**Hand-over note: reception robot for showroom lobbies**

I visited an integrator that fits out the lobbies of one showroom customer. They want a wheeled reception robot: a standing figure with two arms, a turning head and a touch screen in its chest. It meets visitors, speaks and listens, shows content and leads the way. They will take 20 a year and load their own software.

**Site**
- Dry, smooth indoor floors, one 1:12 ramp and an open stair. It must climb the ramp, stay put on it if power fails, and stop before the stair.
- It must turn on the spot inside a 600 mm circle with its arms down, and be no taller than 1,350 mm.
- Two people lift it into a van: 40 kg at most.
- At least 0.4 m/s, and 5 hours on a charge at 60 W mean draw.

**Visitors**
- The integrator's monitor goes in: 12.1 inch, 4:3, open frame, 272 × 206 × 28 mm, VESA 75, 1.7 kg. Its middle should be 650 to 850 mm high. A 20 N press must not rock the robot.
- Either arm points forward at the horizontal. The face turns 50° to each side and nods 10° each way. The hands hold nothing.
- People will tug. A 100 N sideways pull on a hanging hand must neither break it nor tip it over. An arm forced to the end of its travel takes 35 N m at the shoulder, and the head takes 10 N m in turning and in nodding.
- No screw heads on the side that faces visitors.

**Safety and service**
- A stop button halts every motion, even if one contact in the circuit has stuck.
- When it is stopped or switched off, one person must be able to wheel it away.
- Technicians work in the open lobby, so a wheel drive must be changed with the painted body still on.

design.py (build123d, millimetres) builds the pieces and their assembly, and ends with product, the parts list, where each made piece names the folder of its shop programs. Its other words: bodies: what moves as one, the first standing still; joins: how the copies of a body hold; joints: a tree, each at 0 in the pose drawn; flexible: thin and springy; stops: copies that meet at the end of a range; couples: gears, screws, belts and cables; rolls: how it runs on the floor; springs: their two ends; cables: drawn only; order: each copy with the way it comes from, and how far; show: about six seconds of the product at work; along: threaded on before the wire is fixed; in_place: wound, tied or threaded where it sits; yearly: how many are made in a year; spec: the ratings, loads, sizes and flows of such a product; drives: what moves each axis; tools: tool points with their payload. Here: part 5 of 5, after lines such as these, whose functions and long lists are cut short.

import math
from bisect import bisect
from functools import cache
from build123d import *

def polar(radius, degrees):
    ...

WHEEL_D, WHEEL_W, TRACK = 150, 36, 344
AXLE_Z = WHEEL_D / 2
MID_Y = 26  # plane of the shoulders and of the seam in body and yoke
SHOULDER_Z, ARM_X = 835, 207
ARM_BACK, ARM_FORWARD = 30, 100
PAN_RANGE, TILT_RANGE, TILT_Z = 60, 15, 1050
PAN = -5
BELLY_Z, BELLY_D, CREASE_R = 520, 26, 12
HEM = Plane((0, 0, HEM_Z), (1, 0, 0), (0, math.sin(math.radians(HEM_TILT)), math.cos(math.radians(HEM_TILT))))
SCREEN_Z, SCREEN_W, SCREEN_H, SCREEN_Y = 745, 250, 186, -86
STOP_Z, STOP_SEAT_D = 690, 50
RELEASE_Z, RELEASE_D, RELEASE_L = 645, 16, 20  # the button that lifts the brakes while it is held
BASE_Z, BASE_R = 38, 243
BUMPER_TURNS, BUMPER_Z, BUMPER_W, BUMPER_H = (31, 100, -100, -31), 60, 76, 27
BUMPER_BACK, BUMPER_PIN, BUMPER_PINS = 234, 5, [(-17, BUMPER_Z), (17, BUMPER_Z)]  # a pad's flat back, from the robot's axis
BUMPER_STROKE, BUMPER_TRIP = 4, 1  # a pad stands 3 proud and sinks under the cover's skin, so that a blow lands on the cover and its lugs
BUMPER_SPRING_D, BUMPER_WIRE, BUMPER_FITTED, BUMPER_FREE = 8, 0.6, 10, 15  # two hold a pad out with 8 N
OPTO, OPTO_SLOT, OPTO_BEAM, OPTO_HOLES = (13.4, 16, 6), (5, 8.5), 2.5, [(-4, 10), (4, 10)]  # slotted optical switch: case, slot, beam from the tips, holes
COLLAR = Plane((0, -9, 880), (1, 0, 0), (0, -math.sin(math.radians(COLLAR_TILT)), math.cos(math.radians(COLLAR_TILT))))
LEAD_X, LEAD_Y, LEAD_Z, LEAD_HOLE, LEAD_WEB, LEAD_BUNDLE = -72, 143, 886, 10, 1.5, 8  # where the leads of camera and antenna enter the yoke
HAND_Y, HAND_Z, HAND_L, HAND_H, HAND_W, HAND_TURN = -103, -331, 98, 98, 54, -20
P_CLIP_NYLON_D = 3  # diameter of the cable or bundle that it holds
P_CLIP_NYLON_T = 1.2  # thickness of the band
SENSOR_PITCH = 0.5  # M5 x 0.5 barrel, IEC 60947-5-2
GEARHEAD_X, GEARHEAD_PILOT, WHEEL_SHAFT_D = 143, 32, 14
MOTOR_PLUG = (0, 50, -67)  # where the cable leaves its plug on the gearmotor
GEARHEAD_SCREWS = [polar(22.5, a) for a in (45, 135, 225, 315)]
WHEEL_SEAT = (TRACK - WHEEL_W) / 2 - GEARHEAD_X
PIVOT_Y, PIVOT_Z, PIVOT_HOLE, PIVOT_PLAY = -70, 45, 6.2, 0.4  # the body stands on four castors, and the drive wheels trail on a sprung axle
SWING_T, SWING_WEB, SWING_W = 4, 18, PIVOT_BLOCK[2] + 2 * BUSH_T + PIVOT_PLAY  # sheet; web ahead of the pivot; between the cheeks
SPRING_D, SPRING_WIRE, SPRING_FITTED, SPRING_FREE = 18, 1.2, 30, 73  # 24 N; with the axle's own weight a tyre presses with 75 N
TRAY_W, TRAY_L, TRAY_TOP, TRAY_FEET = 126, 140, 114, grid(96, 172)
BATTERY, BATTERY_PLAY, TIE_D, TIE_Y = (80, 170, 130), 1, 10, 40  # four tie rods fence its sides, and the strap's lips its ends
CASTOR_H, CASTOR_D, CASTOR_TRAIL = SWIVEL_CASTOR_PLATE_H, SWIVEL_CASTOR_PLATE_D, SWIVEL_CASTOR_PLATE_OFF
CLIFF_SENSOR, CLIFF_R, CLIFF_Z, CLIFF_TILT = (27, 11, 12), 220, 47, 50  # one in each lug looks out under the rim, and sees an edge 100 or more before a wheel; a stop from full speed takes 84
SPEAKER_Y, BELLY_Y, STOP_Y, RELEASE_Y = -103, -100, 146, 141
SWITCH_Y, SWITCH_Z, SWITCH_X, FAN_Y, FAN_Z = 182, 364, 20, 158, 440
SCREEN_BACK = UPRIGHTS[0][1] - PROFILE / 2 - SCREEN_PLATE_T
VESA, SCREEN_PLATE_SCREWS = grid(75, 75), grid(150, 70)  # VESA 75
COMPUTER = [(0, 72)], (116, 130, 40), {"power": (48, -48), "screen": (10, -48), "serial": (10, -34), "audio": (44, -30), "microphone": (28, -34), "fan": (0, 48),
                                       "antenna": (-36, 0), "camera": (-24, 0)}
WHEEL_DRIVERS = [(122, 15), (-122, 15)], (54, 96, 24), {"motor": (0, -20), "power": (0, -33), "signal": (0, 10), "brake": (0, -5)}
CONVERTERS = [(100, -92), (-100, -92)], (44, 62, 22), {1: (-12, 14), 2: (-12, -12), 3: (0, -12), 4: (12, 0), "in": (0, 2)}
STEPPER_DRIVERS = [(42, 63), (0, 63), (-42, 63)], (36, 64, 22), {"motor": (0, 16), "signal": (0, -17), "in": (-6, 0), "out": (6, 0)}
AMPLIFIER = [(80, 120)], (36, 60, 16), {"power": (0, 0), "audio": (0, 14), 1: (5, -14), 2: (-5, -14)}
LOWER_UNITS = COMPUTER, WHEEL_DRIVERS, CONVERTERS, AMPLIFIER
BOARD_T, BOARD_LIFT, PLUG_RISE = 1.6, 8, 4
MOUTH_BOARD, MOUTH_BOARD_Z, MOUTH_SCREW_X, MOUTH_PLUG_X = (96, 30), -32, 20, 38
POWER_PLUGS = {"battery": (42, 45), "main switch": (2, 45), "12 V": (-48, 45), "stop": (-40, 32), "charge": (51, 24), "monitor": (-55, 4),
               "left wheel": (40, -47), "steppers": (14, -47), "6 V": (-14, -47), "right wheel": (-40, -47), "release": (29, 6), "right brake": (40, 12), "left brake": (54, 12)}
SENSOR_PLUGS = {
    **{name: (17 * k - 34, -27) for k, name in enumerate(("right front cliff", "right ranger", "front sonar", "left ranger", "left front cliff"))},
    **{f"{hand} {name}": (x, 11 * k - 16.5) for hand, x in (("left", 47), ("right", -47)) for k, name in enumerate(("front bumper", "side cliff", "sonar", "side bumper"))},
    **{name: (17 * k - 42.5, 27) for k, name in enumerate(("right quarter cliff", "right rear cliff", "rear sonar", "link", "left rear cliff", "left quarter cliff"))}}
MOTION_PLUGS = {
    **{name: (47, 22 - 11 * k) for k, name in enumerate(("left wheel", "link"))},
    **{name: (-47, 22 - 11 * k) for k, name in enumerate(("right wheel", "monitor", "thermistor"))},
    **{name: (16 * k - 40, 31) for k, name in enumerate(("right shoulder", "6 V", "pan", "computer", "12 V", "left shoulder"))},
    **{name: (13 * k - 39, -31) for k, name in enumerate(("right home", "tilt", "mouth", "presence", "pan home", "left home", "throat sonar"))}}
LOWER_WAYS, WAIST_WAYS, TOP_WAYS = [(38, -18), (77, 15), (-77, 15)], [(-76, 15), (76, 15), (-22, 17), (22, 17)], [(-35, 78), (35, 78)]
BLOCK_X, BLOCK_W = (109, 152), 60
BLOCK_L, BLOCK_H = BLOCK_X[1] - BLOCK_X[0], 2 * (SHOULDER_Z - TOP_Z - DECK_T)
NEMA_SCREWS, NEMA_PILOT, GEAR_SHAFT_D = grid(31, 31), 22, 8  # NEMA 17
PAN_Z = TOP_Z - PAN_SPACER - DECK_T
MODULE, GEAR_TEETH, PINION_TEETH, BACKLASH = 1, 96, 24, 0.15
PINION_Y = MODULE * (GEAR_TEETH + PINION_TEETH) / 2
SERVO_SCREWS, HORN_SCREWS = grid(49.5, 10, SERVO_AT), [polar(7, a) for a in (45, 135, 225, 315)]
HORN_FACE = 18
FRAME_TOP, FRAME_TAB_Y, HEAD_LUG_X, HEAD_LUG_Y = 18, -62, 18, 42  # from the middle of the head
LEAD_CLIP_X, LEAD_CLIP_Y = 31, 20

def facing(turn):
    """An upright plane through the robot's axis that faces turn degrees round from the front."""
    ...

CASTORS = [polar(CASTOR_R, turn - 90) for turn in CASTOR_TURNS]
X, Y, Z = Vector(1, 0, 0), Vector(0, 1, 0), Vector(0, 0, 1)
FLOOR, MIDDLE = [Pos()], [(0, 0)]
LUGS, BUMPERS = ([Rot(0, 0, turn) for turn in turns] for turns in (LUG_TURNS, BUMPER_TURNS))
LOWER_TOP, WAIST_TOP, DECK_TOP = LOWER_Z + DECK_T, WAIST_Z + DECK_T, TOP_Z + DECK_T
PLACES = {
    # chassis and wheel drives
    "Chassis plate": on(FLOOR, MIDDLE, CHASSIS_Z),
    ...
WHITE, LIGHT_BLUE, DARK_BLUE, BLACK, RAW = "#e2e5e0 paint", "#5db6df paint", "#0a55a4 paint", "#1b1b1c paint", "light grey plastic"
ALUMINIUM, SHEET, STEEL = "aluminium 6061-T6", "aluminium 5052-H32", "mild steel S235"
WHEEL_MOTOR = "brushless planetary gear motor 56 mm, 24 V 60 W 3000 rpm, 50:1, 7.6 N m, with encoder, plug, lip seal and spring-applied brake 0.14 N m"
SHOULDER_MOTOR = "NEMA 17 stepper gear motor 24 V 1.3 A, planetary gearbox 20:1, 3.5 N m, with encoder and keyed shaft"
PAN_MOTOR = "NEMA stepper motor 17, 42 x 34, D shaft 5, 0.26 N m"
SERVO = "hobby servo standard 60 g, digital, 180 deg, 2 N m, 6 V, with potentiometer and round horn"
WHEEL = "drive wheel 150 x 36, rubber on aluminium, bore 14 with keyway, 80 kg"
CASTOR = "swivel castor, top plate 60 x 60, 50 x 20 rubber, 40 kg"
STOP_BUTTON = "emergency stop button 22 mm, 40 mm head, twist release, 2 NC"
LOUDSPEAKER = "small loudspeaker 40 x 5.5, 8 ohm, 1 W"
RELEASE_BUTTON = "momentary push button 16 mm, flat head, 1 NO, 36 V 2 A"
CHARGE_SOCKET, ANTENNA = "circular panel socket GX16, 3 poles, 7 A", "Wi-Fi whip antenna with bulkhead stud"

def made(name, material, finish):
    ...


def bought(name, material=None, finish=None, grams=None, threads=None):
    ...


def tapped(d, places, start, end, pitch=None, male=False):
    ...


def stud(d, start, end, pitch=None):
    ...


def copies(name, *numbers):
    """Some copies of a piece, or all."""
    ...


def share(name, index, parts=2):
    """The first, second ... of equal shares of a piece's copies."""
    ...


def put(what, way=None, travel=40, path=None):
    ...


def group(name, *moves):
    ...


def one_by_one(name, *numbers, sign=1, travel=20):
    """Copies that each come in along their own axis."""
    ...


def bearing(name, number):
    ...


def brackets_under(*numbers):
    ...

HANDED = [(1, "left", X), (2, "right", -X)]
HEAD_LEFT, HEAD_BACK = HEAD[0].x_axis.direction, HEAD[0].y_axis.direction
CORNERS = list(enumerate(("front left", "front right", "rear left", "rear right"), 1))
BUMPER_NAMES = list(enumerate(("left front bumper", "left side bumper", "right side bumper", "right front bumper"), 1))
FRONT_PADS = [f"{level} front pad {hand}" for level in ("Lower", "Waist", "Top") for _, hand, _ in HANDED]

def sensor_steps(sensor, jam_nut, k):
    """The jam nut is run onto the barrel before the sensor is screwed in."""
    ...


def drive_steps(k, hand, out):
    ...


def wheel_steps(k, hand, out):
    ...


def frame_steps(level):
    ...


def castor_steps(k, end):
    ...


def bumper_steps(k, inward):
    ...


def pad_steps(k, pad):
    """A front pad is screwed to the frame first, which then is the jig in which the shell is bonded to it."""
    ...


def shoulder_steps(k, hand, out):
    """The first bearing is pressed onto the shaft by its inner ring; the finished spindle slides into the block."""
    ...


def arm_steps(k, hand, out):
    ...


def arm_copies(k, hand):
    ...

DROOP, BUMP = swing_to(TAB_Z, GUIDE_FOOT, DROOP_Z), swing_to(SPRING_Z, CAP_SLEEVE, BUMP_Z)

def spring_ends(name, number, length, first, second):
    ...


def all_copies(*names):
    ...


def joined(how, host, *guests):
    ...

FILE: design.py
# ======== Cables
def cable(d, colour, *way):
    """A cable from corner to corner, bent to five diameters where there is room. A body's name holds for the corners after it."""
    body, corners = "base", []
    for item in way:
        if isinstance(item, str):
            body = item
        else:
            corners.append((body, Vector(item)))
    runs = [b - a for (_, a), (_, b) in zip(corners, corners[1:])]
    through = [(*corners[0], runs[0])]
    for k, (before, after) in enumerate(zip(runs, runs[1:]), 1):
        body, corner = corners[k]
        room = [run.length / (1 if end else 2) - 0.3 for run, end in ((before, k == 1), (after, k == len(runs) - 1))]
        back = min(5 * d * math.tan(math.radians(before.get_angle(after)) / 2), *room)
        through += [(body, corner - before.normalized() * back, before), (body, corner + after.normalized() * back, after)]
    through.append((*corners[-1], runs[-1]))
    return {"d": d, "finish": f"{colour} rubber", "through": [[body, [round(v, 2) for v in at], [round(v, 3) for v in run.normalized()]] for body, at, run in through]}


def riser(way, place, start, end):
    """An upright run through a grommet, in one of the six places round its middle."""
    return [Vector(*way, z) + Vector(polar(6, 60 * place)) for z in (start, end)]


def plug(name, height, board="Motion board", side=0):
    """Down from a height into a socket of a board."""
    sockets = {"Motion board": MOTION_PLUGS, "Power board": POWER_PLUGS, "Sensor board": SENSOR_PLUGS}[board]
    at = (PLACES[board][0] * Pos(*sockets[name], BOARD_T + 6)).position + X * side
    return [Vector(at.X, at.Y, height), at]


def supply(name, height, side=0):
    """Out of a socket of the power board."""
    return plug(name, height, "Power board", side)[::-1]


def port(unit, index, name, height):
    """Down from a height into a socket in the lid of a cased unit."""
    places, (_, _, high), sockets = unit
    deck = LOWER_TOP if unit in LOWER_UNITS else WAIST_TOP
    return [Vector(*places[index], z) + Vector(sockets[name]) for z in (height, deck + high + PLUG_RISE)]


def out_of(unit, index, name, height):
    return port(unit, index, name, height)[::-1]


def at_copy(name, number, *points):
    return [(PLACES[name][number - 1] * Pos(point)).position for point in points]


def in_head(*points):
    return at_copy("Head frame", 1, *points)


def base_lead(d, name, height, *way):
    """From a sensor in the base up to a height, and over to the sensor board."""
    last = Vector(way[-1])
    return cable(d, "grey", *way[:-1], (last.X, last.Y, height), *plug(name, height, "Sensor board"))


def behind(name, number, back, reach):
    """Out of a sensor's back."""
    return at_copy(name, number, (0, 0, -back), (0, 0, -back - reach))


def base_cables(k, hand, out):
    rising = lambda points: [*points, points[-1]]
    cliff = lambda number: behind("Cliff sensor", number, CLIFF_SENSOR[2], 18)
    front, side = (at_copy("Bumper switch", number, (0, OPTO[1] - OPTO_BEAM, OPTO[2] / 2))[0] for number in (3 * k - 2, k + 1))
    return [base_lead(3, f"{hand} sonar", 116, *rising(behind("Ultrasonic sensor", 2 * k, 1.6, 14))),
            base_lead(3, f"{hand} ranger", 122, *rising(behind("Infrared ranger", k, 10, 14))),
            base_lead(3, f"{hand} front cliff", 110, *rising(cliff(k))), base_lead(3, f"{hand} side cliff", 110, *rising(cliff(k + 2))),
            base_lead(3, f"{hand} rear cliff", 128, *cliff(k + 4), cliff(k + 4)[1] + Z * 26, (out.X * 100, 120, 104), (out.X * 104, 70, 128), (out.X * 104, -62, 128)),
            base_lead(3, f"{hand} quarter cliff", 134, *cliff(k + 6), cliff(k + 6)[1] + Z * 28, (out.X * 120, 80, 134), (out.X * 120, -66, 134)),
            base_lead(2.5, f"{hand} front bumper", 104, front, front),
            base_lead(2.5, f"{hand} side bumper", 124, side, side + Z * 25, (out.X * 215, -35, 98), (out.X * 185, -90, 124))]


def shoulder_lead(side, place, socket, *start):
    """Through a clip on the head frame, out behind the post, loose over the right shoulder, in at the yoke's grommet and tie, and down to the computer."""
    x, clip_x, clip_z = LEAD_X + 1.5 * side, side * LEAD_CLIP_X, FRAME_TOP + P_CLIP_NYLON_T + P_CLIP_NYLON_D / 2
    return cable(3, "black", "head", *start, *in_head((clip_x, -22, clip_z), (clip_x, 70, clip_z), (clip_x, 70, -40), (2.5 * side, 22, -76), (2.5 * side, 22, -132)),
                 "base", (-6, 60, 929 + 2 * side), (-31, 108, 950 + 2 * side), (-49, 135, 951 + 2 * side), (x, 168, 938 + 2 * side), (x, 168, LEAD_Z), (x, 100, LEAD_Z),
                 *riser(TOP_WAYS[0], place - 1, 850, 760), *riser(WAIST_WAYS[2], place, 665, 420), *port(COMPUTER, 0, socket, 370))


def hatch_loop(start_x, end_x):
    """Slack that lets the hatch be lifted off with its leads on."""
    return [(start_x, 55, SWITCH_Z), (start_x, 55, SWITCH_Z + 110), (end_x, 105, SWITCH_Z + 110), (end_x, 105, SWITCH_Z)]


def shoulder_cables(k, hand, out):
    driver, way = 2 * k - 2, riser(TOP_WAYS[2 - k], 6 - k, 700, SHOULDER_Z)
    return [cable(5, "black", *out_of(STEPPER_DRIVERS, driver, "motor", 650), *way, (way[1].X, MID_Y + 21, SHOULDER_Z)),
            cable(3, "grey", *out_of(STEPPER_DRIVERS, driver, "signal", 615), *plug(f"{hand} shoulder", 615)),
            cable(2.5, "grey", *behind("Home switch", k, 28, 14), *riser(TOP_WAYS[2 - k], 3 * k - 3, 827, 740), (out.X * 62, 85, 715), (out.X * 62, 30, 690), *plug(f"{hand} home", 622))]


def wheel_cables(k, hand, out):
    """The motor's cable hangs in a loop that follows the axle, and lets the drive unit down far enough to unplug it."""
    (over, below), end = riser(LOWER_WAYS[k], 6 - 3 * k, 330, 235), at_copy("Wheel gearmotor", k, MOTOR_PLUG)[0]
    return [cable(6, "black", *out_of(WHEEL_DRIVERS, k - 1, "motor", 375), (out.X * 71, -10, 375), over, below, (out.X * 140, 55, 235), (out.X * 140, 55, 172), "axle", (end.X, end.Y, 172), end),
            cable(6, "red", *supply(f"{hand} wheel", 350), *port(WHEEL_DRIVERS, k - 1, "power", 350)),
            cable(3, "black", *supply(f"{hand} brake", 342), (out.X * 96, -64, 342), *port(WHEEL_DRIVERS, k - 1, "brake", 342)),
            cable(3.5, "grey", *out_of(WHEEL_DRIVERS, k - 1, "signal", 400), *riser(WAIST_WAYS[2 - k], 3 * k - 3, 480, 630), *plug(f"{hand} wheel", 630))]


# Rails
#   24 V, 14 A, 22 A at peak: battery (its protection board gives 30 A) - XT60 plug - 25 A fuse - 25 A main switch. Each branch has its own fuse and a keyed plug.
#     Only the battery's socket takes an XT60; the main switch has a Mega-Fit.
#   Drive rail, 24 V 12 A, 20 A at peak: behind two 30 A relays in series, each with its coil through one contact of the stop button. The controller closes the first,
#     lets a resistor charge the drivers, and closes the second; after a stop it waits for a reset, and a rail that stays up tells it of a welded contact.
#     The resistor has a 0.2 A resettable fuse and a small relay of its own, whose coil hangs on the button's second contact too: every way to the rail has two breaks.
#     Fuses: 10 A a wheel (1 mm2), 5 A for the steppers (0.5 mm2), 3 A for the 6 V converter; 0.5 A for the stop button's loop.
#   Charging, 29.4 V 3 A: socket - 5 A fuse - MOSFET. The charger's plug bridges its third pole to minus, which turns the MOSFET on and both relays off.
#   12 V, 6 A: converter on 24 V, 5 A fuse; computer 1.5 A (with the fan, 0.1 A), screen 0.9 A, amplifier 0.3 A, motion board with the home switches 0.3 A.
#   6 V, 5 A: converter on the drive rail; tilt servo 2.5 A peak, by way of the motion board.   5 V, 0.5 A: regulator on the motion board; controllers and sensors 0.4 A.
# Motors
#   Wheels: 3.8 A, 7.5 A peak each; phases, encoder and brake in one cable to a wheel driver, whose speed, direction, count and alarm lines go to the motion board.
#     The brake's cores run on to the power board with the driver's brake output, which lifts it through a diode with 0.25 A; it falls in whenever the drive rail drops,
#     and stops the robot in 54 mm. The release button on the back feeds both brakes through a 1 A fuse and diodes of its own, from ahead of the main switch:
#     while it is held, 32 N wheel the robot at a slow walk, stopped, switched off or flat (the controller shuts down with a tenth of the charge left).
#     The controller keeps full speed for a way ahead that sonars and rangers find clear; within 0.5 m of anything, and in reverse, it creeps at 80 mm/s.
#   Shoulders and pan: 1.3 A each from a stepper driver (the shoulders' encoders in the same cable, the pan in open loop); step, direction, enable and alarm at the motion board.
#   Tilt: the servo's lead runs down the post to the motion board. Arms and head have no brake: without power an arm of 0.8 kg sinks against its gearhead.
# Inputs
#   Sensor board: four ultrasonic sensors, fired in turn, two rangers, eight cliff sensors and four optical bumper switches (on at rest), a cable each.
#     Its link to the motion board carries 5 V, a serial line and the alarm line, by which a bumper or an edge halts the wheels.
#   Motion board: throat sonar, presence sensor, three home switches, the battery's thermistor, and from the power board the volts of battery and drive rail and
#     the state of stop button and charger; it also dims the mouth board.
#   Computer: touch screen, camera, microphone, antenna, amplifier with two speakers, fan, and RS-232 to the motion board.
# Plugs on the motion board: only leads of one pin-out share a plug
#   JST XH: mouth 2 poles, home switches 3, throat sonar 4, stepper drivers 5, wheel drivers 6.
#   JST PH: thermistor 2, presence sensor 3, computer 4, sensor board 5, power board 6; the last two cables have the same plug at both ends.
#   Latched: 12 V Mini-Fit Jr. 2, 6 V Micro-Fit 4, tilt servo Micro-Fit 3.
# A sheathed cable of several cores is drawn as one, and without its plug on the boards
CABLES = [
    *[cable(3.4, colour, (30 + side, -60, TRAY_TOP + BATTERY[2]), (30 + side, -60, 268), (38 + side, -18, 268), (38 + side, -18, 345), *supply("battery", 345, side)[::-1])
      for colour, side in (("red", -3.6), ("black", 3.6))],
    cable(2, "grey", (-30, -60, TRAY_TOP + BATTERY[2]), (-30, -60, 268), *riser(LOWER_WAYS[2], 3, 268, 420), *riser(WAIST_WAYS[0], 4, 480, 608), *plug("thermistor", 608)),
    *[cable(3.4, "red", *supply("main switch", SWITCH_Z, 3.6 * side), *hatch_loop(3.6 * side - 2, 5 * side - SWITCH_X), *at_copy("Main switch", 1, (5 * side, 0, -20))) for side in (-1, 1)],
    cable(4.5, "black", *supply("charge", SWITCH_Z), *hatch_loop(14, SWITCH_X), *at_copy("Charge socket", 1, (0, 0, -11))),
    cable(4, "yellow", *supply("stop", 400), *riser(WAIST_WAYS[2], 5, 470, 728), (-12, 55, 728), (-12, 55, 645), (0, STOP_Y - 39, 645), (0, STOP_Y - 39, STOP_Z - 10)),

    cable(3, "black", *supply("release", 445), *riser(WAIST_WAYS[2], 0, 490, 715), (-5, 55, 715), (-5, 55, 632), (6, 88, 632), *behind("Brake release button", 1, RELEASE_L, 11)[::-1]),
    cable(3.5, "grey", *supply("monitor", 385), (-52, -20, 440), *riser(WAIST_WAYS[0], 0, 490, 612), *plug("monitor", 612)),
    *[lead for side in HANDED for lead in wheel_cables(*side) + shoulder_cables(*side) + base_cables(*side)],
    *[cable(4.5, "red", *supply(name, z), *port(CONVERTERS, k, "in", z)) for k, name, z in ((0, "12 V", 376), (1, "6 V", 362))],
    cable(4.5, "red", *supply("steppers", 400), (-40, -10, 450), *riser(WAIST_WAYS[2], 3, 480, 630), *port(STEPPER_DRIVERS, 2, "in", 630)),
    *[cable(4.5, "red", *out_of(STEPPER_DRIVERS, k, "out", 618), *port(STEPPER_DRIVERS, k - 1, "in", 618)) for k in (2, 1)],
    cable(4, "black", *out_of(STEPPER_DRIVERS, 1, "motor", 625), (52, PINION_Y, 660), *at_copy("Pan motor", 1, (0, -52, -28.6), (0, -33.2, -28.6))),
    cable(3, "grey", *out_of(STEPPER_DRIVERS, 1, "signal", 615), *plug("pan", 615)),
    cable(4, "red", *out_of(CONVERTERS, 0, 1, 362), (58, -72, 362), *port(COMPUTER, 0, "power", 362)),
    cable(3, "red", *out_of(CONVERTERS, 0, 2, 390), (34, -80, 400), *riser(WAIST_WAYS[3], 5, 425, 630), (24, -11, 630), *plug("12 V", 598)),
    cable(3.5, "red", *out_of(CONVERTERS, 0, 3, 400), (44, -80, 410), *riser(WAIST_WAYS[3], 1, 410, 645), (30, SCREEN_BACK - 7, 645), (30, SCREEN_BACK - 7, SCREEN_Z - 60)),
    cable(3, "red", *out_of(CONVERTERS, 0, 4, 388), (106, 100, 388), *port(AMPLIFIER, 0, "power", 370)),
    cable(3, "red", *out_of(CONVERTERS, 1, 3, 390), (-28, -104, 390), *riser(WAIST_WAYS[2], 4, 390, 630), (-24, -11, 630), *plug("6 V", 598)),
    cable(5, "black", *out_of(COMPUTER, 0, "screen", 400), *riser(WAIST_WAYS[3], 4, 470, 655), (15, SCREEN_BACK - 7, 655), (15, SCREEN_BACK - 7, SCREEN_Z - 60)),
    cable(3, "grey", *out_of(COMPUTER, 0, "serial", 400), *riser(WAIST_WAYS[3], 2, 470, 636), *plug("computer", 636)),
    cable(3, "grey", *out_of(COMPUTER, 0, "audio", 360), (52, 120, 360), *port(AMPLIFIER, 0, "audio", 360)),
    *[cable(1.4, colour, *[at + X * x for at in out_of(COMPUTER, 0, "fan", 480)], (x, FAN_Y - 23, 480), (x, FAN_Y - 23, 390), (x, FAN_Y - 8, 390), (x, FAN_Y - 8, FAN_Z - 30))
      for colour, x in (("red", 1), ("black", -1))],
    *[cable(2.5, "grey", *at_copy("Loudspeaker terminals", k, (0, -12.4, -4.1), (0, -12.4, -16 - 4 * k)), (114 - 8 * k, -72, 620), (114 - 8 * k, -15, 620),
            *riser(WAIST_WAYS[1], 6 - k, 620, 495 + 10 * k), (62 - 6 * k, 5, 475 + 5 * k), (62 - 6 * k, 100, 440), *port(AMPLIFIER, 0, k, 400)) for k in (1, 2)],
    base_lead(3, "front sonar", 116, *behind("Ultrasonic sensor", 1, 1.6, 14), (0, -210, 116)),
    base_lead(3, "rear sonar", 120, *behind("Ultrasonic sensor", 3, 1.6, 14), (0, 206, 84), (-20, 160, 86), (-110, 110, 96), (-112, 70, 120), (-112, -70, 120)),
    cable(4, "grey", *plug("link", 140, "Sensor board")[::-1], (98, -70, 150), (98, 0, 200), *riser(LOWER_WAYS[1], 0, 250, 420), *riser(WAIST_WAYS[1], 3, 480, 620), *plug("link", 620)),
    cable(2.5, "grey", *at_copy("Presence sensor", 1, (0, 0, -10), (0, 0, -50)), *riser(WAIST_WAYS[3], 3, BELLY_Z, 625), *plug("presence", 625)),
    cable(3, "grey", *at_copy("Ultrasonic sensor", 5, (0, 0, -1.6), (0, 0, -26)), (95, -66, 835), (95, -66, 670), *plug("throat sonar", 630)),
    cable(2.5, "grey", *at_copy("Home switch", 3, (0, 0, -28), (0, 0, -110)), *plug("pan home", 630)),
    cable(2.5, "orange", *plug("tilt", 630)[::-1], (-4, 0, 690), "neck", (-4, 0, 1000), (-4, 0, 1030), *at_copy("Tilt servo", 1, (48, 0, -37), (48, 0, -20), (30.3, 0, -20))),
    cable(2.5, "red", *plug("mouth", 630)[::-1], (3, -3, 690), "neck", (3, -3, 1000), (3, -3, 1029), (8, -32, 1029),
          "head", *in_head((MOUTH_PLUG_X, -48, MOUTH_BOARD_Z), (MOUTH_PLUG_X, FRAME_TAB_Y - 2, MOUTH_BOARD_Z))),
    cable(2, "black", *out_of(COMPUTER, 0, "microphone", 400), *riser(WAIST_WAYS[3], 0, 470, 670), (3, 3, 710), "neck", (3, 3, 1000), (3, 3, 1027), (-16, -29, 1036),
          "head", *in_head((-42, -59, -14), (-30, -85, -4)), *at_copy("Microphone", 1, (0, 0, -24), (0, 0, -4.5))),
    shoulder_lead(-1, 2, "antenna", *at_copy("Antenna", 1, (0, 0, -11), (0, 0, -45)), *in_head((-66, -22, 32))),
    shoulder_lead(1, 1, "camera", *at_copy("Camera", 1, (0, -7.5, -14), (0, -39, -14)), *in_head((68, -22, 58))),
]

product = {
    "name": "Wheeled reception robot with screen",
    "yearly": 20,
    "pieces": {  # every screw that goes into metal without a lock nut gets medium thread lock, whether or not its name says so
        "Chassis plate": made("Chassis plate", ALUMINIUM, "aluminium"),
        "Upright": made("Upright", "aluminium 6063-T6", "aluminium"),
        "Upright screw": bought("ISO4762 M5x16"),
        "Chassis clinch nut": bought("CLINCH M5"),
        "Ballast block": made("Ballast block", STEEL, "zinc steel"),
        "Ballast screw": bought("ISO4762 M5x16"),
        "Drive plate": made("Drive plate", ALUMINIUM, "aluminium"),
        "Drive plate screw": bought("ISO4762 M5x16"),
        "Pivot block": made("Pivot block", ALUMINIUM, "aluminium"),
        "Pivot block screw": bought("ISO4762 M5x12"),
        "Dowel": bought("ISO2338 4x10"),
        "Pivot bush": bought("flanged plain bush 10 x 12 x 10, flange 18, plastic", "filled pa6 with solid lubricant", "dark grey plastic", 0.71),
        "Pivot sleeve": made("Pivot sleeve", "stainless steel 303", "stainless steel"),
        "Swing arm left": made("Swing arm left", STEEL, "zinc steel"),
        "Swing arm right": made("Swing arm right", STEEL, "zinc steel"),
        "Pivot bolt": bought("ISO4762 M6x60"),
        "Pivot nut": bought("ISO7040 M6"),
        "Cross beam": made("Cross beam", ALUMINIUM, "aluminium"),
        "Beam screw": bought("ISO4762 M5x16"),
        "Spring guide": made("Spring guide", "stainless steel 303", "stainless steel"),
        "Spring guide screw": bought("ISO4762 M5x12"),
        "Wheel spring": made("Wheel spring", "spring steel", "blackened steel"),
        "Spring cap": made("Spring cap", ALUMINIUM, "aluminium"),
        "Buffer": bought("hollow rubber buffer 14 x 8.5 x 12, 70 Shore A", "rubber", "black rubber", 1.4),
        "Spring cap screw": bought("ISO4762 M4x10"),
        "Wheel gearmotor": bought(WHEEL_MOTOR, "steel", "black paint", 1900, tapped(5, GEARHEAD_SCREWS, 0, -10)),
        "Wheel gearmotor shaft": bought(WHEEL_MOTOR, "steel", "ground steel", 100, tapped(5, MIDDLE, WHEEL_SEAT + WHEEL_W - 1, WHEEL_SEAT + WHEEL_W - 14)),
        "Gearmotor screw": bought("ISO4762 M5x12"),
        "Wheel key": bought("parallel key DIN6885 A 5 x 5 x 25, steel C45", "steel C45", "steel", 5),
        "Wheel centre": bought(WHEEL, "aluminium", "aluminium", 360),
        "Tyre": bought(WHEEL, "rubber", "black rubber", 230),
        "Wheel washer": bought("shaft end washer 5.3 x 24 x 2", "steel", "zinc steel", 7),
        "Wheel screw": bought("ISO4762 M5x12"),
        "Castor plate": made("Castor plate", STEEL, "zinc steel"),
        "Castor top": bought(CASTOR, "zinc steel", "zinc steel", 86),
        "Castor fork": bought(CASTOR, "zinc steel", "zinc steel", 93),
        "Castor wheel": bought(CASTOR, "rubber", "grey", 33),
        "Castor screw with thread lock": bought("ISO4762 M6x8"),
        "Castor spacer": bought("spacer sleeve 5.3 x 10 x 40", "aluminium", "aluminium", 6),
        "Castor spacer screw": bought("ISO4762 M5x50"),
        "Battery tray": made("Battery tray", STEEL, "zinc steel"),
        "Tray screw": bought("ISO4762 M4x8"),
        "Battery": bought("lithium-ion battery pack 24 V 15 Ah, with 30 A protection board (BMS), thermistor lead and XT60 plug", "lithium cells in ABS", "blue plastic", 3000),
        "Battery strap": made("Battery strap", STEEL, "zinc steel"),
        "Battery pad": bought("self-adhesive EPDM foam strip 20 x 5, 76 long", "EPDM foam", "black rubber", 1),
        "Tie rod": made("Tie rod", ALUMINIUM, "aluminium"),
        "Tie rod screw": bought("ISO4762 M5x12"),
        "Base cover": made("Base cover", "ABS", BLACK),
        "Cover lug": made("Cover lug", "PA12", RAW),
        "Cover insert": bought("INSERT M4x8"),
        "Cover screw": bought("ISO4762 M4x12"),
        "Cliff sensor": bought("infrared distance sensor module with plug, switching at 10 cm, 5 V 12 mA", "ABS", "black plastic", 3),
        "Bumper pad": made("Bumper pad", "PA12", BLACK),
        "Bumper spring": made("Bumper spring", "spring steel", "blackened steel"),
        "Bumper bridge": made("Bumper bridge", "PA12", RAW),
        "Bumper switch": bought("slotted optical switch, 5 mm slot, NPN light-on, with lead, 5 V 15 mA", "PBT", "black plastic", 1.2),
        "Ultrasonic sensor": bought("ultrasonic sensor module HC-SR04, 5 V 15 mA", "FR4 and aluminium", "aluminium", 9),
        "Infrared ranger": bought("infrared distance sensor module, 5 V 30 mA", "ABS", "black plastic", 7),
        "Deck bracket": made("Deck bracket", STEEL, "zinc steel"),
        "Frame bolt": bought("ISO4762 M5x35"),
        "Frame washer": bought("large or penny washer ISO7093 M5, 15 x 1, zinc steel", "steel", "zinc steel", 1.2),
        "Frame nut": bought("ISO7040 M5"),
        "Lower deck": made("Lower deck", SHEET, "aluminium"),
        "Waist deck": made("Waist deck", SHEET, "aluminium"),
        "Shoulder deck": made("Shoulder deck", ALUMINIUM, "aluminium"),
        "Deck screw": bought("ISO4762 M5x16"),
        "Deck nut": bought("ISO7040 M5"),
        "Grommet": bought("open rubber grommet for a 22 hole in 4 mm", "rubber", "black rubber", 1.4),
        "Shell bracket": made("Shell bracket", STEEL, "zinc steel"),
        "Shell bracket screw": bought("ISO4762 M4x6"),
        "Shell clinch nut": bought("CLINCH M4"),
        "Computer": bought("fanless mini computer with Wi-Fi and RS-232, 12 V 18 W", "aluminium", "dark grey paint", 750),
        "Wheel driver": bought("brushless driver module 24 V, 5 A rated, 10 A peak, with brake and alarm outputs", "aluminium", "black paint", 180),
        "Converter 12 V": bought("DC-DC converter module 24 V to 12 V 6 A", "aluminium", "aluminium", 90),
        "Converter 6 V": bought("DC-DC converter module 24 V to 6 V 5 A", "aluminium", "aluminium", 90),
        "Stepper driver": bought("stepper driver module 24 V 2.5 A, open or closed loop, with alarm output", "aluminium", "black paint", 75),
        "Amplifier": bought("stereo amplifier module 12 V, 2 x 1 W", "aluminium", "black paint", 45),
        "Module screw": bought("ISO4762 M3x6"),
        "Power board": made("Power board", "FR4", "green"),
        "Motion board": made("Motion board", "FR4", "green"),
        "Sensor board": made("Sensor board", "FR4", "green"),
        "Mouth board": made("Mouth board", "FR4", "green"),
        "Board standoff": bought("male-female hexagon standoff M3 x 8 + 6, 5.5 across flats, brass", "brass", "brass", 1.8, stud(3, -0.75, -6) + tapped(3, MIDDLE, BOARD_LIFT, 2)),
        "Board screw": bought("ISO4762 M3x6"),
        "Screen plate": made("Screen plate", SHEET, "aluminium"),
        "Screen": bought("open-frame touch monitor 12.1 inch 4:3, VESA 75, 12 V 10 W", "steel", "#3f4745 plastic", 1700, tapped(4, VESA, SCREEN_Y - SCREEN_BACK, SCREEN_Y - SCREEN_BACK + 8)),
        "Screen screw": bought("ISO4762 M4x10"),
        "Shoulder block": made("Shoulder block", ALUMINIUM, "aluminium"),
        "Block screw": bought("ISO4762 M4x12"),
        "Shoulder bearing outer": bought("BEARING 6002"),
        "Shoulder bearing inner": bought("BEARING 6002"),
        "Shoulder spacer": made("Shoulder spacer", ALUMINIUM, "aluminium"),
        "Shoulder shaft": made("Shoulder shaft", "steel C45", "blackened steel"),
        "Shoulder circlip": bought("shaft circlip DIN 471 15 x 1, groove 14.3 x 1.1", "spring steel", "blackened steel", 0.7) | {"flexible": True},
        "Motor adapter": made("Motor adapter", ALUMINIUM, "aluminium"),
        "Adapter screw": bought("ISO4762 M4x25"),
        "Shoulder gearmotor": bought(SHOULDER_MOTOR, "steel", "black paint", 560, tapped(3, NEMA_SCREWS, 0, -6)),
        "Shoulder gearmotor shaft": bought(SHOULDER_MOTOR, "steel", "ground steel", 12),
        "Shoulder motor screw": bought("ISO4762 M3x10"),
        "Coupling key": bought("parallel key DIN6885 A 3 x 3 x 14, steel C45", "steel C45", "steel", 1),
        "Arm hub": made("Arm hub", ALUMINIUM, "black anodised aluminium"),
        "Hub screw": bought("ISO4762 M4x10"),
        "Stop pin": bought("hardened dowel pin 4 m6 x 20, steel, ISO 8734", "hardened steel, 60 HRC", "ground steel", 1.97),
        "Home switch": bought("inductive proximity home switch M5 x 0.5, range 0.8 mm, NPN, 10 to 30 V 10 mA", "stainless steel", "stainless steel", 6, stud(5, 0, -24, SENSOR_PITCH)),
        "Home jam nut": bought("thin jam nut M5 x 0.5, 7 across flats", "brass", "nickel", 0.5, tapped(5, MIDDLE, 0, 2.7, SENSOR_PITCH)),
        "Felt ring": bought("felt dust ring 29 x 35 x 1.5", "felt", "grey felt", 0.15),
        "Pan plate": made("Pan plate", ALUMINIUM, "aluminium"),
        "Pan plate spacer": bought("spacer sleeve 4.3 x 8 x 25", "aluminium", "aluminium", 2.4),
        "Pan plate screw": bought("ISO4762 M4x35"),
        "Pan housing": made("Pan housing", ALUMINIUM, "aluminium"),
        "Pan housing screw": bought("ISO4762 M4x10"),
        "Pan bearing outer": bought("BEARING 6805"),
        "Pan bearing inner": bought("BEARING 6805"),
        "Pan spacer": made("Pan spacer", ALUMINIUM, "aluminium"),
        "Pan hub": made("Pan hub", "steel C45", "blackened steel"),
        "Pan circlip": bought("shaft circlip DIN 471 25 x 1.2, groove 23.9 x 1.3", "spring steel", "blackened steel", 1.9) | {"flexible": True},
        "Pan gear": made("Pan gear", ALUMINIUM, "aluminium"),
        "Gear set screw": bought("ISO4026 M4x8"),
        "Pan motor": bought(PAN_MOTOR, "die-cast aluminium", "aluminium", 53.2, tapped(3, NEMA_SCREWS, 0, -4.5)),
        "Pan motor stator": bought(PAN_MOTOR, "laminated steel", "black paint", 162.6),
        "Pan motor leads": bought(PAN_MOTOR, "copper wire in pvc", "red plastic", 0.23),
        "Pan motor shaft": bought(PAN_MOTOR, "stainless steel 303", "ground steel", 4.1),
        "Pan motor screw": bought("ISO4762 M3x8"),
        "Pan pinion": made("Pan pinion", "brass C360", "brass"),
        "Pinion set screw": bought("ISO4026 M3x6"),
        "Neck post": made("Neck post", STEEL, "#3a3a3e paint"),
        "Post set screw": bought("ISO4026 M4x6"),
        "Front shell": made("Front shell", "ABS", WHITE),
        "Rear shell": made("Rear shell", "ABS", WHITE),
        "Front band panel left": made("Front band panel left", "ABS", DARK_BLUE),
        "Front band panel right": made("Front band panel right", "ABS", DARK_BLUE),
        "Rear band panel left": made("Rear band panel left", "ABS", DARK_BLUE),
        "Rear band panel right": made("Rear band panel right", "ABS", DARK_BLUE),
        "Lower front pad left": made("Lower front pad left", "PA12", RAW),
        "Lower front pad right": made("Lower front pad right", "PA12", RAW),
        "Waist front pad left": made("Waist front pad left", "PA12", RAW),
        "Waist front pad right": made("Waist front pad right", "PA12", RAW),
        "Top front pad left": made("Top front pad left", "PA12", RAW),
        "Top front pad right": made("Top front pad right", "PA12", RAW),
        "Hem tongue left": made("Hem tongue left", "PA12", RAW),
        "Hem tongue right": made("Hem tongue right", "PA12", RAW),
        "Waist tongue left": made("Waist tongue left", "PA12", RAW),
        "Waist tongue right": made("Waist tongue right", "PA12", RAW),
        "Lower rear pad left": made("Lower rear pad left", "PA12", RAW),
        "Lower rear pad right": made("Lower rear pad right", "PA12", RAW),
        "Waist rear pad left": made("Waist rear pad left", "PA12", RAW),
        "Waist rear pad right": made("Waist rear pad right", "PA12", RAW),
        "Top rear pad left": made("Top rear pad left", "PA12", RAW),
        "Top rear pad right": made("Top rear pad right", "PA12", RAW),
        "Shell insert": bought("INSERT M4x8"),
        "Front shell screw": bought("ISO4762 M4x10"),
        "Rear shell screw": bought("ISO4762 M4x12"),
        "Screen bezel": made("Screen bezel", "PA12", WHITE),
        "Speaker panel": made("Speaker panel", "PA12", WHITE),
        "Loudspeaker basket": bought(LOUDSPEAKER, "zinc steel", "zinc steel", 10.3),
        "Loudspeaker cone": bought(LOUDSPEAKER, "paper or polyester film", "black", 0.32) | {"flexible": True},
        "Loudspeaker gasket": bought(LOUDSPEAKER, "grey board", "grey", 0.18),
        "Loudspeaker terminals": bought(LOUDSPEAKER, "epoxy board with solder pads", "green", 0.074),
        "Belly cup": made("Belly cup", "PA12", WHITE),
        "Presence sensor": bought("infrared presence sensor module, 5 V 10 mA", "ABS", "black plastic", 6),
        "Lower hatch lug": made("Lower hatch lug", "PA12", RAW),
        "Upper hatch lug": made("Upper hatch lug", "PA12", RAW),
        "Hatch": made("Hatch", "PA12", WHITE),
        "Hatch screw": bought("ISO4762 M4x12"),
        "Main switch": bought("rocker switch 22 x 28, 24 V 25 A", "PA6", "black plastic", 14),
        "Charge socket": bought(CHARGE_SOCKET, "zinc", "nickel", 10, stud(16, 0, -11, 1)),
        "Charge socket nut": bought(CHARGE_SOCKET, "zinc", "nickel", 2, tapped(16, MIDDLE, 0, 3, 1)),
        "Fan": bought("fan 60 x 15, 12 V 1 W", "PBT", "black plastic", 35),
        "Fan insert": bought("INSERT M3x6"),
        "Fan screw": bought("ISO4762 M3x20"),
        "Stop seat": made("Stop seat", "PA12", "yellow paint"),
        "Emergency stop button body": bought(STOP_BUTTON, "PA6", "black plastic", 14, stud(22, -0.5, -13, 1.5)),
        "Emergency stop button head": bought(STOP_BUTTON, "PA6", "red plastic", 14),
        "Emergency stop button nut": bought(STOP_BUTTON, "PA6", "grey plastic", 4, tapped(22, MIDDLE, -8, -2, 1.5)),
        "Emergency stop button contacts": bought(STOP_BUTTON, "PA6", "grey plastic", 28),
        "Brake release button": bought(RELEASE_BUTTON, "stainless steel", "stainless steel", 10, stud(RELEASE_D, 0, -12, 1)),
        "Brake release nut": bought(RELEASE_BUTTON, "brass", "nickel", 2.8, tapped(RELEASE_D, MIDDLE, 0, 3, 1)),
        "Side panel left": made("Side panel left", "PA12", WHITE),
        "Side panel right": made("Side panel right", "PA12", WHITE),
        "Side panel screw": bought("ISO4762 M3x16"),
        "Panel magnet": bought("neodymium disc magnet 15 x 4, N42, nickel plated", "steel", "chrome", 5.3),
        "Yoke front left": made("Yoke front left", "PA12", LIGHT_BLUE),
        "Yoke front right": made("Yoke front right", "PA12", LIGHT_BLUE),
        "Yoke rear left": made("Yoke rear left", "PA12", LIGHT_BLUE),
        "Yoke rear right": made("Yoke rear right", "PA12", LIGHT_BLUE),
        "Lead grommet": bought("slit rubber grommet for a 10 mm hole, 10 x 7, 1.5 mm panel", "rubber", "black rubber", 0.68) | {"flexible": True},
        "Lead tie": bought("nylon cable tie 3.6 wide, closed round 8 mm", "pa66", "natural white nylon", 0.3) | {"flexible": True},
        "Collar": made("Collar", "PA12", BLACK),
        "Rear collar": made("Rear collar", "PA12", BLACK),
        "Yoke standoff": bought("male-female hexagon standoff M3 x 50 + 6, 5.5 across flats, brass", "brass", "brass", 11, stud(3, -0.75, -6) + tapped(3, MIDDLE, BLOCK_H, BLOCK_H - 6)),
        "Yoke screw": bought("ISO4762 M3x8"),
        "Arm spine": made("Arm spine", ALUMINIUM, "aluminium"),
        "Upper arm outer left": made("Upper arm outer left", "PA12", WHITE),
        "Upper arm inner left": made("Upper arm inner left", "PA12", WHITE),
        "Forearm outer left": made("Forearm outer left", "PA12", WHITE),
        "Forearm inner left": made("Forearm inner left", "PA12", WHITE),
        "Upper arm outer right": made("Upper arm outer right", "PA12", WHITE),
        "Upper arm inner right": made("Upper arm inner right", "PA12", WHITE),
        "Forearm outer right": made("Forearm outer right", "PA12", WHITE),
        "Forearm inner right": made("Forearm inner right", "PA12", WHITE),
        "Arm insert": bought("INSERT M3x6"),
        "Arm screw": bought("ISO4762 M3x16"),
        "Flange screw with thread lock": bought("ISO4762 M4x12"),
        "Palm insert": made("Palm insert", "PA12", LIGHT_BLUE),
        "Shoulder cap": made("Shoulder cap", "PA12", LIGHT_BLUE),
        "Fork collar": made("Fork collar", ALUMINIUM, "aluminium"),
        "Tilt fork": made("Tilt fork", SHEET, "aluminium"),
        "Fork screw with thread lock": bought("ISO4762 M3x8"),
        "Tilt servo": bought(SERVO, "PA6, glass-filled", "black plastic", 59),
        "Tilt servo horn": bought(SERVO, "aluminium", "aluminium", 4, tapped(3, HORN_SCREWS, HORN_FACE, 14)),
        "Servo screw": bought("ISO4762 M3x6"),
        "Head frame": made("Head frame", SHEET, "aluminium"),
        "Mouth clinch nut": bought("CLINCH M3"),
        "Horn screw with thread lock": bought("ISO4762 M3x6"),
        "Idler clinch nut": bought("CLINCH M5"),
        "Idler washer": bought("ISO7089 M5"),
        "Idler spacer": bought("spacer sleeve 5.2 x 8 x 20", "steel", "zinc steel", 4.5),
        "Idler bearing outer": bought("BEARING 625"),
        "Idler bearing inner": bought("BEARING 625"),
        "Idler housing": made("Idler housing", ALUMINIUM, "aluminium"),
        "Idler housing screw": bought("ISO4762 M3x10"),
        "Idler axle screw": bought("ISO4762 M5x35"),
        "Face shell": made("Face shell", "PA12", WHITE),
        "Rear head shell": made("Rear head shell", "PA12", WHITE),
        "Head screw": bought("ISO4762 M3x10"),
        "Seam insert": bought("INSERT M3x6"),
        "Seam screw": bought("ISO4762 M3x10"),
        "Lead clip": bought("nylon P-clip 3 mm, 10 wide, M4, black", "pa6", "black plastic", 0.5) | {"flexible": True},
        "Lead clip screw": bought("ISO4762 M4x6"),
        "Crest": made("Crest", "PA12", WHITE),
        "Crest insert": bought("INSERT M3x6"),
        "Crest screw": bought("ISO4762 M3x10"),
        "Chin": made("Chin", "PA12", LIGHT_BLUE),
        "Mouth panel": made("Mouth panel", "acrylic", "#a9ada1 plastic"),
        "Eye window": made("Eye window", "acrylic", "#1c1c1e plastic"),
        "Ear cap left": made("Ear cap left", "PA12", LIGHT_BLUE),
        "Ear cap right": made("Ear cap right", "PA12", LIGHT_BLUE),
        "Antenna": bought(ANTENNA, "ABS", "#e4e6e2 plastic", 9, stud(6, 0, -11, 0.75)),
        "Antenna nut": bought(ANTENNA, "brass", "brass", 0.5, tapped(6, MIDDLE, 0, 2, 0.75)),
        "Camera": bought("USB camera module 1280 x 720, 5 V 1 W", "ABS", "black plastic", 8),
        "Microphone": bought("electret microphone 9.7 x 4.5", "aluminium", "black paint", 0.8),
    },
    "bodies": {
        "base": ["Chassis plate-1"],
        **{f"{hand} wheel": [f"{name}-{k}" for name in ("Wheel gearmotor shaft", "Wheel key", "Wheel centre", "Tyre", "Wheel washer", "Wheel screw")] for k, hand, _ in HANDED},
        "axle": all_copies("Swing arm left", "Swing arm right", "Cross beam", "Beam screw", "Pivot sleeve", "Pivot bolt", "Pivot nut", "Wheel gearmotor", "Gearmotor screw"),
        **{f"{corner} {body}": [f"Castor {part}-{k}"] for k, corner in CORNERS for body, part in (("fork", "fork"), ("roller", "wheel"))},
        **{name: [f"Bumper pad-{k}"] for k, name in BUMPER_NAMES},
        **{f"{hand} arm": arm_copies(k, hand) for k, hand, _ in HANDED},
        "pinion": all_copies("Pan motor shaft", "Pan pinion", "Pinion set screw"),
        "neck": [*all_copies("Pan hub", "Pan bearing inner", "Pan circlip", "Pan gear", "Gear set screw", "Neck post", "Post set screw", "Fork collar", "Tilt fork", "Fork screw with thread lock", "Tilt servo",
                             "Servo screw", "Idler clinch nut", "Idler washer", "Idler spacer", "Idler bearing inner", "Idler axle screw"), "Stop pin-3"],
        "head": [*all_copies("Head frame", "Mouth clinch nut", "Tilt servo horn", "Horn screw with thread lock", "Idler bearing outer", "Idler housing", "Idler housing screw",
                             "Face shell", "Rear head shell", "Head screw", "Seam insert", "Seam screw", "Crest", "Crest insert", "Crest screw", "Lead clip", "Lead clip screw",
                             "Chin", "Mouth panel", "Eye window", "Ear cap left", "Ear cap right", "Antenna", "Antenna nut", "Camera", "Microphone", "Mouth board"),
                 *copies("Board standoff", 9, 10), *copies("Board screw", 9, 10)],
    },
    "joins": [
        *joined("glue", "Base cover-1", *all_copies("Cover lug", "Bumper bridge", "Infrared ranger"), *copies("Ultrasonic sensor", 1, 2, 3, 4)),
        *[[f"{guest}-{k}", f"{host}-{k}", how] for guest, host, how in (("Cliff sensor", "Cover lug", "glue"), ("Cover insert", "Cover lug", "press"), ("Bumper switch", "Bumper bridge", "glue"))
          for k in range(1, len(PLACES[guest]) + 1)],
        *joined("glue", "Front shell-1", *all_copies("Screen bezel", "Speaker panel", "Belly cup", "Front band panel left", "Front band panel right", *FRONT_PADS[2:])),
        *[[f"Lower front pad {hand}-1", f"Front band panel {hand}-1", "glue"] for _, hand, _ in HANDED],
        *joined("glue", "Rear shell-1", *all_copies("Lower hatch lug", "Upper hatch lug", "Stop seat"),
                *[f"{name} {hand}-1" for name in ("Rear band panel", "Lower rear pad", "Waist rear pad", "Top rear pad", "Hem tongue", "Waist tongue") for _, hand, _ in HANDED]),
        *joined("glue", "Speaker panel-1", *copies("Loudspeaker gasket")), ["Presence sensor-1", "Belly cup-1", "glue"],
        *joined("glue", "Collar-1", "Ultrasonic sensor-5", "Yoke front left-1", "Yoke front right-1"),
        *joined("glue", "Rear collar-1", "Yoke rear left-1", "Yoke rear right-1"), ["Yoke rear left-1", "Yoke rear right-1", "glue"],
        *joined("glue", "Face shell-1", *all_copies("Eye window", "Mouth panel", "Microphone", "Ear cap left", "Ear cap right")),
        ["Chin-1", "Mouth panel-1", "glue"], ["Camera-1", "Crest-1", "glue"],
        *[[f"Palm insert-{k}", f"Forearm {half}-1", "glue"] for k, half in enumerate(("outer left", "inner left", "inner right", "outer right"), 1)],
        *[join for k, hand, _ in HANDED for join in (
            [f"Shoulder cap-{k}", f"Upper arm outer {hand}-1", "snap"], [f"Felt ring-{k}", f"Shoulder block-{k}", "glue"], [f"Stop pin-{k}", f"Arm hub-{k}", "press"],
            [f"Panel magnet-{k}", f"Side panel {hand}-1", "glue"], [f"Panel magnet-{k}", f"Shell bracket-{k + 10}", "magnet"], [f"Buffer-{k}", f"Spring cap-{k}", "glue"],
            [f"Shoulder bearing inner-{2 * k}", f"Shoulder shaft-{k}", "press"], [f"Shoulder bearing inner-{2 * k - 1}", f"Shoulder shaft-{k}", "glue"],
            *joined("press", f"Pivot block-{k}", *share("Pivot bush", k), *share("Dowel", k, 5)), *joined("press", f"Shoulder block-{k}", *share("Dowel", k + 2, 5)),
            *joined("press", f"Upper arm outer {hand}-1", *share("Arm insert", k)[:2]), *joined("press", f"Forearm outer {hand}-1", *share("Arm insert", k)[2:]))],
        ["Pan bearing inner-2", "Pan hub-1", "press"], ["Pan bearing inner-1", "Pan hub-1", "glue"], *joined("press", "Pan housing-1", *share("Dowel", 5, 5)), ["Stop pin-3", "Pan gear-1", "press"],
        *joined("press", "Chassis plate-1", *copies("Chassis clinch nut")), *joined("glue", "Battery strap-1", *copies("Battery pad")), *joined("press", "Face shell-1", *copies("Seam insert")),
        ["Idler clinch nut-1", "Tilt fork-1", "press"], *joined("press", "Head frame-1", *copies("Mouth clinch nut")),
        *[[f"Shell clinch nut-{k}", f"Shell bracket-{k + 4}", "press"] for k in range(1, 7)],
        *[[f"Shell insert-{k}", f"{host}-1", "press"] for k, host in enumerate((*FRONT_PADS, "Lower hatch lug", "Upper hatch lug"), 1)],
        *joined("press", "Hatch-1", *copies("Fan insert")), *joined("press", "Rear head shell-1", *copies("Crest insert")),  # every brass insert is melted in, not pressed cold
        ["Lead tie-1", "Yoke rear right-1", "tie"], ["Main switch-1", "Hatch-1", "snap"],
    ],
    "joints": [
        {"name": "suspension", "type": "hinge", "on": "base", "moves": "axle", "at": [GEARHEAD_X - SWING_W / 2, PIVOT_Y, PIVOT_Z], "axis": [1, 0, 0], "range": [DROOP, BUMP]},
        *[{"name": f"{hand} wheel", "type": "hinge", "on": "axle", "moves": f"{hand} wheel", "at": [out.X * TRACK / 2, 0, AXLE_Z], "axis": [1, 0, 0]} for _, hand, out in HANDED],
        *[joint for (_, corner), (x, y) in zip(CORNERS, CASTORS) for joint in (
            {"name": f"{corner} swivel", "type": "hinge", "on": "base", "moves": f"{corner} fork", "at": [x, y, CASTOR_H], "axis": [0, 0, 1]},
            {"name": f"{corner} castor wheel", "type": "hinge", "on": f"{corner} fork", "moves": f"{corner} roller", "at": [x, y + CASTOR_TRAIL, CASTOR_D / 2], "axis": [1, 0, 0]})],
        *[{"name": name, "type": "slide", "on": "base", "moves": name, "at": [*polar(BUMPER_BACK, turn - 90), BUMPER_Z], "axis": list(-facing(turn).z_dir), "range": [0, BUMPER_STROKE]}
          for (_, name), turn in zip(BUMPER_NAMES, BUMPER_TURNS)],
        *[{"name": f"{hand} shoulder", "type": "hinge", "on": "base", "moves": f"{hand} arm", "at": [out.X * BLOCK_X[1], MID_Y, SHOULDER_Z], "axis": [-1, 0, 0],
           "range": [-ARM_BACK, ARM_FORWARD]} for _, hand, out in HANDED],
        {"name": "head pan", "type": "hinge", "on": "base", "moves": "neck", "at": [0, 0, PAN_Z], "axis": [0, 0, 1], "range": [-PAN_RANGE - PAN, PAN_RANGE - PAN]},
        {"name": "pan pinion", "type": "hinge", "on": "base", "moves": "pinion", "at": [0, PINION_Y, PAN_Z], "axis": [0, 0, 1]},
        {"name": "head tilt", "type": "hinge", "on": "neck", "moves": "head", "at": [0, 0, TILT_Z], "axis": list(HEAD_LEFT), "range": [-TILT_RANGE, TILT_RANGE]},
    ],
    "stops": [  # the hard stops; in use the controller stays a degree short of them
        *[{"joint": f"{hand} shoulder", "at": at, "between": [f"Stop pin-{k}", f"Shoulder block-{k}"]} for k, hand, _ in HANDED for at in (-ARM_BACK, ARM_FORWARD)],
        *[{"joint": "head pan", "at": s * PAN_RANGE - PAN, "between": ["Stop pin-3", "Shoulder deck-1"]} for s in (-1, 1)],
        *[{"joint": "head tilt", "at": s * TILT_RANGE, "between": ["Head frame-1", "Tilt fork-1"]} for s in (-1, 1)],
        *[{"joint": "suspension", "at": at, "between": [f"Swing arm {hand}-1", f"{stop}-{k}"]} for k, hand, _ in HANDED for at, stop in ((DROOP, "Spring guide"), (BUMP, "Buffer"))],
        *[{"joint": name, "at": at, "between": [f"Bumper pad-{k}", stop]} for k, name in BUMPER_NAMES for at, stop in ((0, "Base cover-1"), (BUMPER_STROKE, f"Bumper bridge-{k}"))],
    ],
    "couples": [{"follows": "pan pinion", "drive": "head pan", "ratio": -GEAR_TEETH / PINION_TEETH, "between": ["Pan pinion-1", "Pan gear-1"]}],
    "springs": [*[spring_ends("Wheel spring", k, SPRING_FITTED, "axle", "base") for k in (1, 2)],
                *[spring_ends("Bumper spring", number, BUMPER_FITTED, "base", name) for k, name in BUMPER_NAMES for number in (2 * k - 1, 2 * k)]],
    "rolls": {"along": [0, -1, 0], "wheels": [["left wheel", "Tyre-1"], ["right wheel", "Tyre-2"], *[[f"{corner} castor wheel", f"Castor wheel-{k}"] for k, corner in CORNERS]]},
    "drives": [
        *[{"joint": f"{hand} wheel", "by": [f"Wheel gearmotor-{k}", f"Wheel gearmotor shaft-{k}"], "rated": 7.6, "peak": 15, "speed": 360, "brake": True} for k, hand, _ in HANDED],
        *[{"joint": f"{hand} shoulder", "by": [f"Shoulder gearmotor-{k}", f"Shoulder gearmotor shaft-{k}"], "rated": 3.5, "peak": 4.2, "speed": 45} for k, hand, _ in HANDED],
        {"joint": "head pan", "by": ["Pan motor-1", "Pan motor shaft-1"], "rated": 0.6, "peak": 0.9, "speed": 60},
        {"joint": "head tilt", "by": ["Tilt servo-1", "Tilt servo horn-1"], "rated": 0.6, "peak": 1.8, "speed": 45},
    ],
    "tools": [{"on": f"Forearm outer {hand}-1", "at": [out.X * (ARM_X + 5), MID_Y + HAND_Y - 17, SHOULDER_Z + HAND_Z - 46], "payload_kg": 0} for _, hand, out in HANDED],  # the hands only gesture
    "cables": CABLES,
    "order": [
        put("Chassis plate"), put("Chassis clinch nut", Z, 10), put("Ballast block", Z), put("Ballast screw", -Z, 20),
        group("tray", put("Battery tray"), put("Tie rod", Z), put(share("Tie rod screw", 1), -Z, 20)), put("@tray", Z, 120), put("Tray screw", Z, 20),
        put("Castor spacer", Z), *castor_steps(1, "front"), *castor_steps(2, "rear"), put("Castor spacer screw", -Z, 55),
        put(copies("Board standoff")[10:], Z), put("Sensor board", Z), put(copies("Board screw")[10:], Z),
        put("Battery", Z, 150), group("strap", put("Battery strap"), put("Battery pad", -Z)), put("@strap", Z), put(share("Tie rod screw", 2), Z),
        put("Upright", Z, 220), put(share("Upright screw", 1), -Z, 20),
        *[step for k in range(1, len(LUGS) + 1) for step in (
            group(f"lug {k}", put(f"Cover lug-{k}"), put(f"Cover insert-{k}", -Z, 15), *one_by_one("Cliff sensor", k, travel=45)), put(f"@lug {k}", Z))],
        put("Cover screw", -Z, 20),
        group("base cover", put("Base cover"), *[step for k, turn in enumerate(BUMPER_TURNS, 1) for step in bumper_steps(k, -facing(turn).z_dir)],
              *one_by_one("Ultrasonic sensor", 1, 2, 3, 4, sign=-1), *one_by_one("Infrared ranger", sign=-1)),
        put("@base cover", Z, 800),
        # the beam's screws are tightened with both wheel shafts on equal blocks, which sets the axle level with the plate
        group("drive unit", put("Drive plate"), put("Spring guide", Z), put("Spring guide screw", -Z, 20), *[step for side in HANDED for step in drive_steps(*side)],
              put("Cross beam", Z, 60), *[step for side in HANDED for step in wheel_steps(*side)]),
        put("@drive unit", -Z, 150), put("Drive plate screw", -Z, 20),
        put(share("Deck bracket", 1), Z), *frame_steps(1),
        group("lower deck", put("Lower deck"), *brackets_under(1, 2, 5, 6), put(copies("Grommet", 1, 2, 3), Z, 15), put(all_copies("Computer", "Wheel driver", "Converter 12 V", "Converter 6 V", "Amplifier"), Z),
              put(copies("Module screw")[:14], Z, 50), put(copies("Board standoff", 1, 2, 3, 4), Z), put("Power board", Z), put(copies("Board screw", 1, 2, 3, 4), Z)),
        put("@lower deck", Z, 560), put(share("Deck screw", 1), Z), put(share("Deck nut", 1), -Z, 12),
        put(share("Deck bracket", 2), Z), *frame_steps(2),
        group("waist deck", put("Waist deck"), *brackets_under(3, 4, 7, 8), put(copies("Grommet", 4, 5, 6, 7), Z, 15), put("Stepper driver", Z),
              put(copies("Shell bracket", 11, 12), Z), put(share("Shell bracket screw", 6, 6), Z, 15),
              put(copies("Module screw")[14:], Z), put(copies("Board standoff", 5, 6, 7, 8), Z), put("Motion board", Z), put(copies("Board screw", 5, 6, 7, 8), Z)),
        put("@waist deck", Z, 280), put(share("Deck screw", 2), Z), put(share("Deck nut", 2), -Z, 12),
        put("Screen plate", -Y), *frame_steps(3), put("Screen", -Y), put("Screen screw", Y, 20),
        *[step for side in HANDED for step in shoulder_steps(*side)],
        group("pan housing", put("Pan housing"), put(share("Dowel", 5, 5), Z, 15)),
        group("pan unit", put("Pan hub"), put("Pan plate", -Z, 50), put(bearing("Pan", 2), -Z, 50), put("Pan spacer", -Z), put(bearing("Pan", 1), -Z), put("Pan circlip", -Z, 15),
              put("@pan housing", -Z, 50), put("Pan housing screw", -Z), put(all_copies("Pan motor", "Pan motor stator", "Pan motor leads", "Pan motor shaft"), -Z), put("Pan motor screw", Z),
              *sensor_steps("Home switch", "Home jam nut", 3),
              put("Pan pinion", Z), *one_by_one("Pinion set screw"), put("Pan gear", Z, 60), *one_by_one("Gear set screw"), put("Stop pin-3", Z)),
        group("shoulder deck", put("Shoulder deck"), *brackets_under(9, 10), put(copies("Grommet", 8, 9), Z, 15), put("Pan plate spacer", -Z), put("@pan unit", -Z, 70), put("Pan plate screw", -Z),
              put("Neck post", Z), put(share("Post set screw", 1), HEAD_BACK, 15), put("@left shoulder", Z), put("@right shoulder", Z), put("Block screw", -Z, 20), put("Yoke standoff", Z)),
        put("@shoulder deck", Z, 120), put(share("Upright screw", 2), Z),
        put("Fork collar", Z), put(share("Post set screw", 2), HEAD_BACK, 15), group("fork", put("Tilt fork"), put("Idler clinch nut", HEAD_LEFT, 10)), put("@fork", Z), put("Fork screw with thread lock", Z, 60),
        put(all_copies("Tilt servo", "Tilt servo horn"), Z, 50), put("Servo screw", HEAD_LEFT),
        group("head frame", put("Head frame"), put("Mouth clinch nut", HEAD_BACK, 10)), put("@head frame", Z, 70), put("Horn screw with thread lock", HEAD_LEFT),

        put("Idler washer", -HEAD_LEFT), put("Idler spacer", -HEAD_LEFT), put(bearing("Idler", 1), -HEAD_LEFT),
        *[put(name, -HEAD_LEFT) for name in ("Idler housing", "Idler housing screw", "Idler axle screw")],
        put(copies("Board standoff", 9, 10), -HEAD_BACK), put("Mouth board", -HEAD_BACK), put(copies("Board screw", 9, 10), -HEAD_BACK),
        group("face", put("Face shell"), put("Seam insert", HEAD_BACK, 15), *one_by_one("Eye window", sign=-1, travel=10), *one_by_one("Microphone", sign=-1, travel=10),
              put("Mouth panel", HEAD_BACK, 130), put("Chin", -Z)),
        put("@face", -HEAD_BACK, 150), put(copies("Head screw", 1, 3), Z, 20),
        group("back of head", put("Rear head shell"), put("Crest insert", Z, 15)), put("@back of head", HEAD_BACK, 120), put("Seam screw", HEAD_BACK, 60), put(copies("Head screw", 2, 4), Z, 20),
        put("Lead clip", Z, 20), put("Lead clip screw", Z, 20),
        group("crest", put("Crest"), put("Camera", path=[HEAD_BACK * 14, Z * -60])), put("@crest", Z, 70), put("Crest screw", Z, 40),
        group("right ear", put("Ear cap right"), *one_by_one("Antenna"), *one_by_one("Antenna nut", sign=-1, travel=10)), put("@right ear", -HEAD_LEFT), put("Ear cap left", HEAD_LEFT),
        # every lead is plugged in, and the robot is tried, while the frame is still open
        *[step for k, pad in enumerate(FRONT_PADS, 1) for step in pad_steps(k, pad)],
        group("front shell", put("Front shell"), *[put(f"Front band panel {hand}", Y - out, 40) for _, hand, out in HANDED], put("Screen bezel", Y),
              put("Speaker panel", -Y), *[put([f"Loudspeaker {part}-{k}" for part in ("basket", "cone", "gasket", "terminals")], Y) for k in (1, 2)],
              put("Belly cup", Y), put("Presence sensor", Y)),
        put("@front shell", -HEM.y_dir, 280),
        group("rear shell", put("Rear shell"), *[put(f"Rear band panel {hand}", -Y - out, 40) for _, hand, out in HANDED],
              put([f"{level} rear pad {hand}-1" for level in ("Lower", "Waist", "Top") for _, hand, _ in HANDED], -Y), put(all_copies("Lower hatch lug", "Upper hatch lug"), -Y),
              *[put([f"Hem tongue {hand}-1", f"Waist tongue {hand}-1"], -out, 20) for _, hand, out in HANDED],
              put(copies("Shell insert", 7, 8), Y), put("Stop seat", Y), put(all_copies("Emergency stop button body", "Emergency stop button head"), Y),
              put("Emergency stop button nut", -Y), put("Emergency stop button contacts", -Y), put("Brake release button", Y), put("Brake release nut", -Y)),
        put("@rear shell", Y, 260), put("Rear shell screw", Y, 60),
        group("hatch", put("Hatch"), put("Fan insert", -Y), put("Fan", -Y), put("Fan screw", -Y), put("Main switch", Y, 50), put("Charge socket", Y), put("Charge socket nut", -Y)),
        put("@hatch", Y, 90), put("Hatch screw", Y),
        group("collar", put("Collar"), put("Ultrasonic sensor-5", path=[Y * 13, Z * -40])),
        group("front yoke", put("@collar"), put(all_copies("Yoke front left", "Yoke front right"), -COLLAR.z_dir, 70)),
        put("@front yoke", path=[Z * 22, Y * -160]), put(share("Yoke screw", 1), Z, 70),
        group("rear yoke", put("Yoke rear left"), put("Yoke rear right", -X), put("Rear collar", COLLAR.z_dir, 70), put("Lead grommet", Y, 15), put("Lead tie") | {"in_place": "tied"}),
        put("@rear yoke", path=[Y * 10, Z * 12, Y * 160]), put(share("Yoke screw", 2), Z, 90),
        *[step for k, hand, out in HANDED for step in (group(f"{hand} panel", put(f"Side panel {hand}"), put(f"Panel magnet-{k}", -out, 20)), put(f"@{hand} panel", out, 90))],
        *one_by_one("Side panel screw"),
        *[step for side in HANDED for step in arm_steps(*side)],
    ],
    "show": [
        {"move": {"roll": 400}, "seconds": 1.4},
        {"move": {"head pan": -25, "head tilt": -12, "right shoulder": 95}, "seconds": 2.2},
        {"light": True, "seconds": 0.3},
        {"move": {"head tilt": 12, "right shoulder": 65}, "seconds": 0.8},
        {"move": {"head pan": 45, "head tilt": 0, "right shoulder": 0, "left shoulder": 70}, "seconds": 1.6},
        {"move": {"head pan": 0, "left shoulder": 0, "roll": 0}, "seconds": 1.6},
    ],
    "spec": {
        "grams": 33000, "size": [None, 2 * BASE_R, 1207], "volts": 24, "watts": 60, "run_hours": 5,
        "loads": [  # a visitor pulls at a hand, or forces an arm or the head against its stop
            {"on": "Arm spine-1", "newtons": 100, "way": [1, 0, 0], "at": [ARM_X, MID_Y + HAND_Y, SHOULDER_Z + HAND_Z]},
            {"joint": "left shoulder", "newton_metres": 35}, {"joint": "head pan", "newton_metres": 10}, {"joint": "head tilt", "newton_metres": 10}],
    },
}
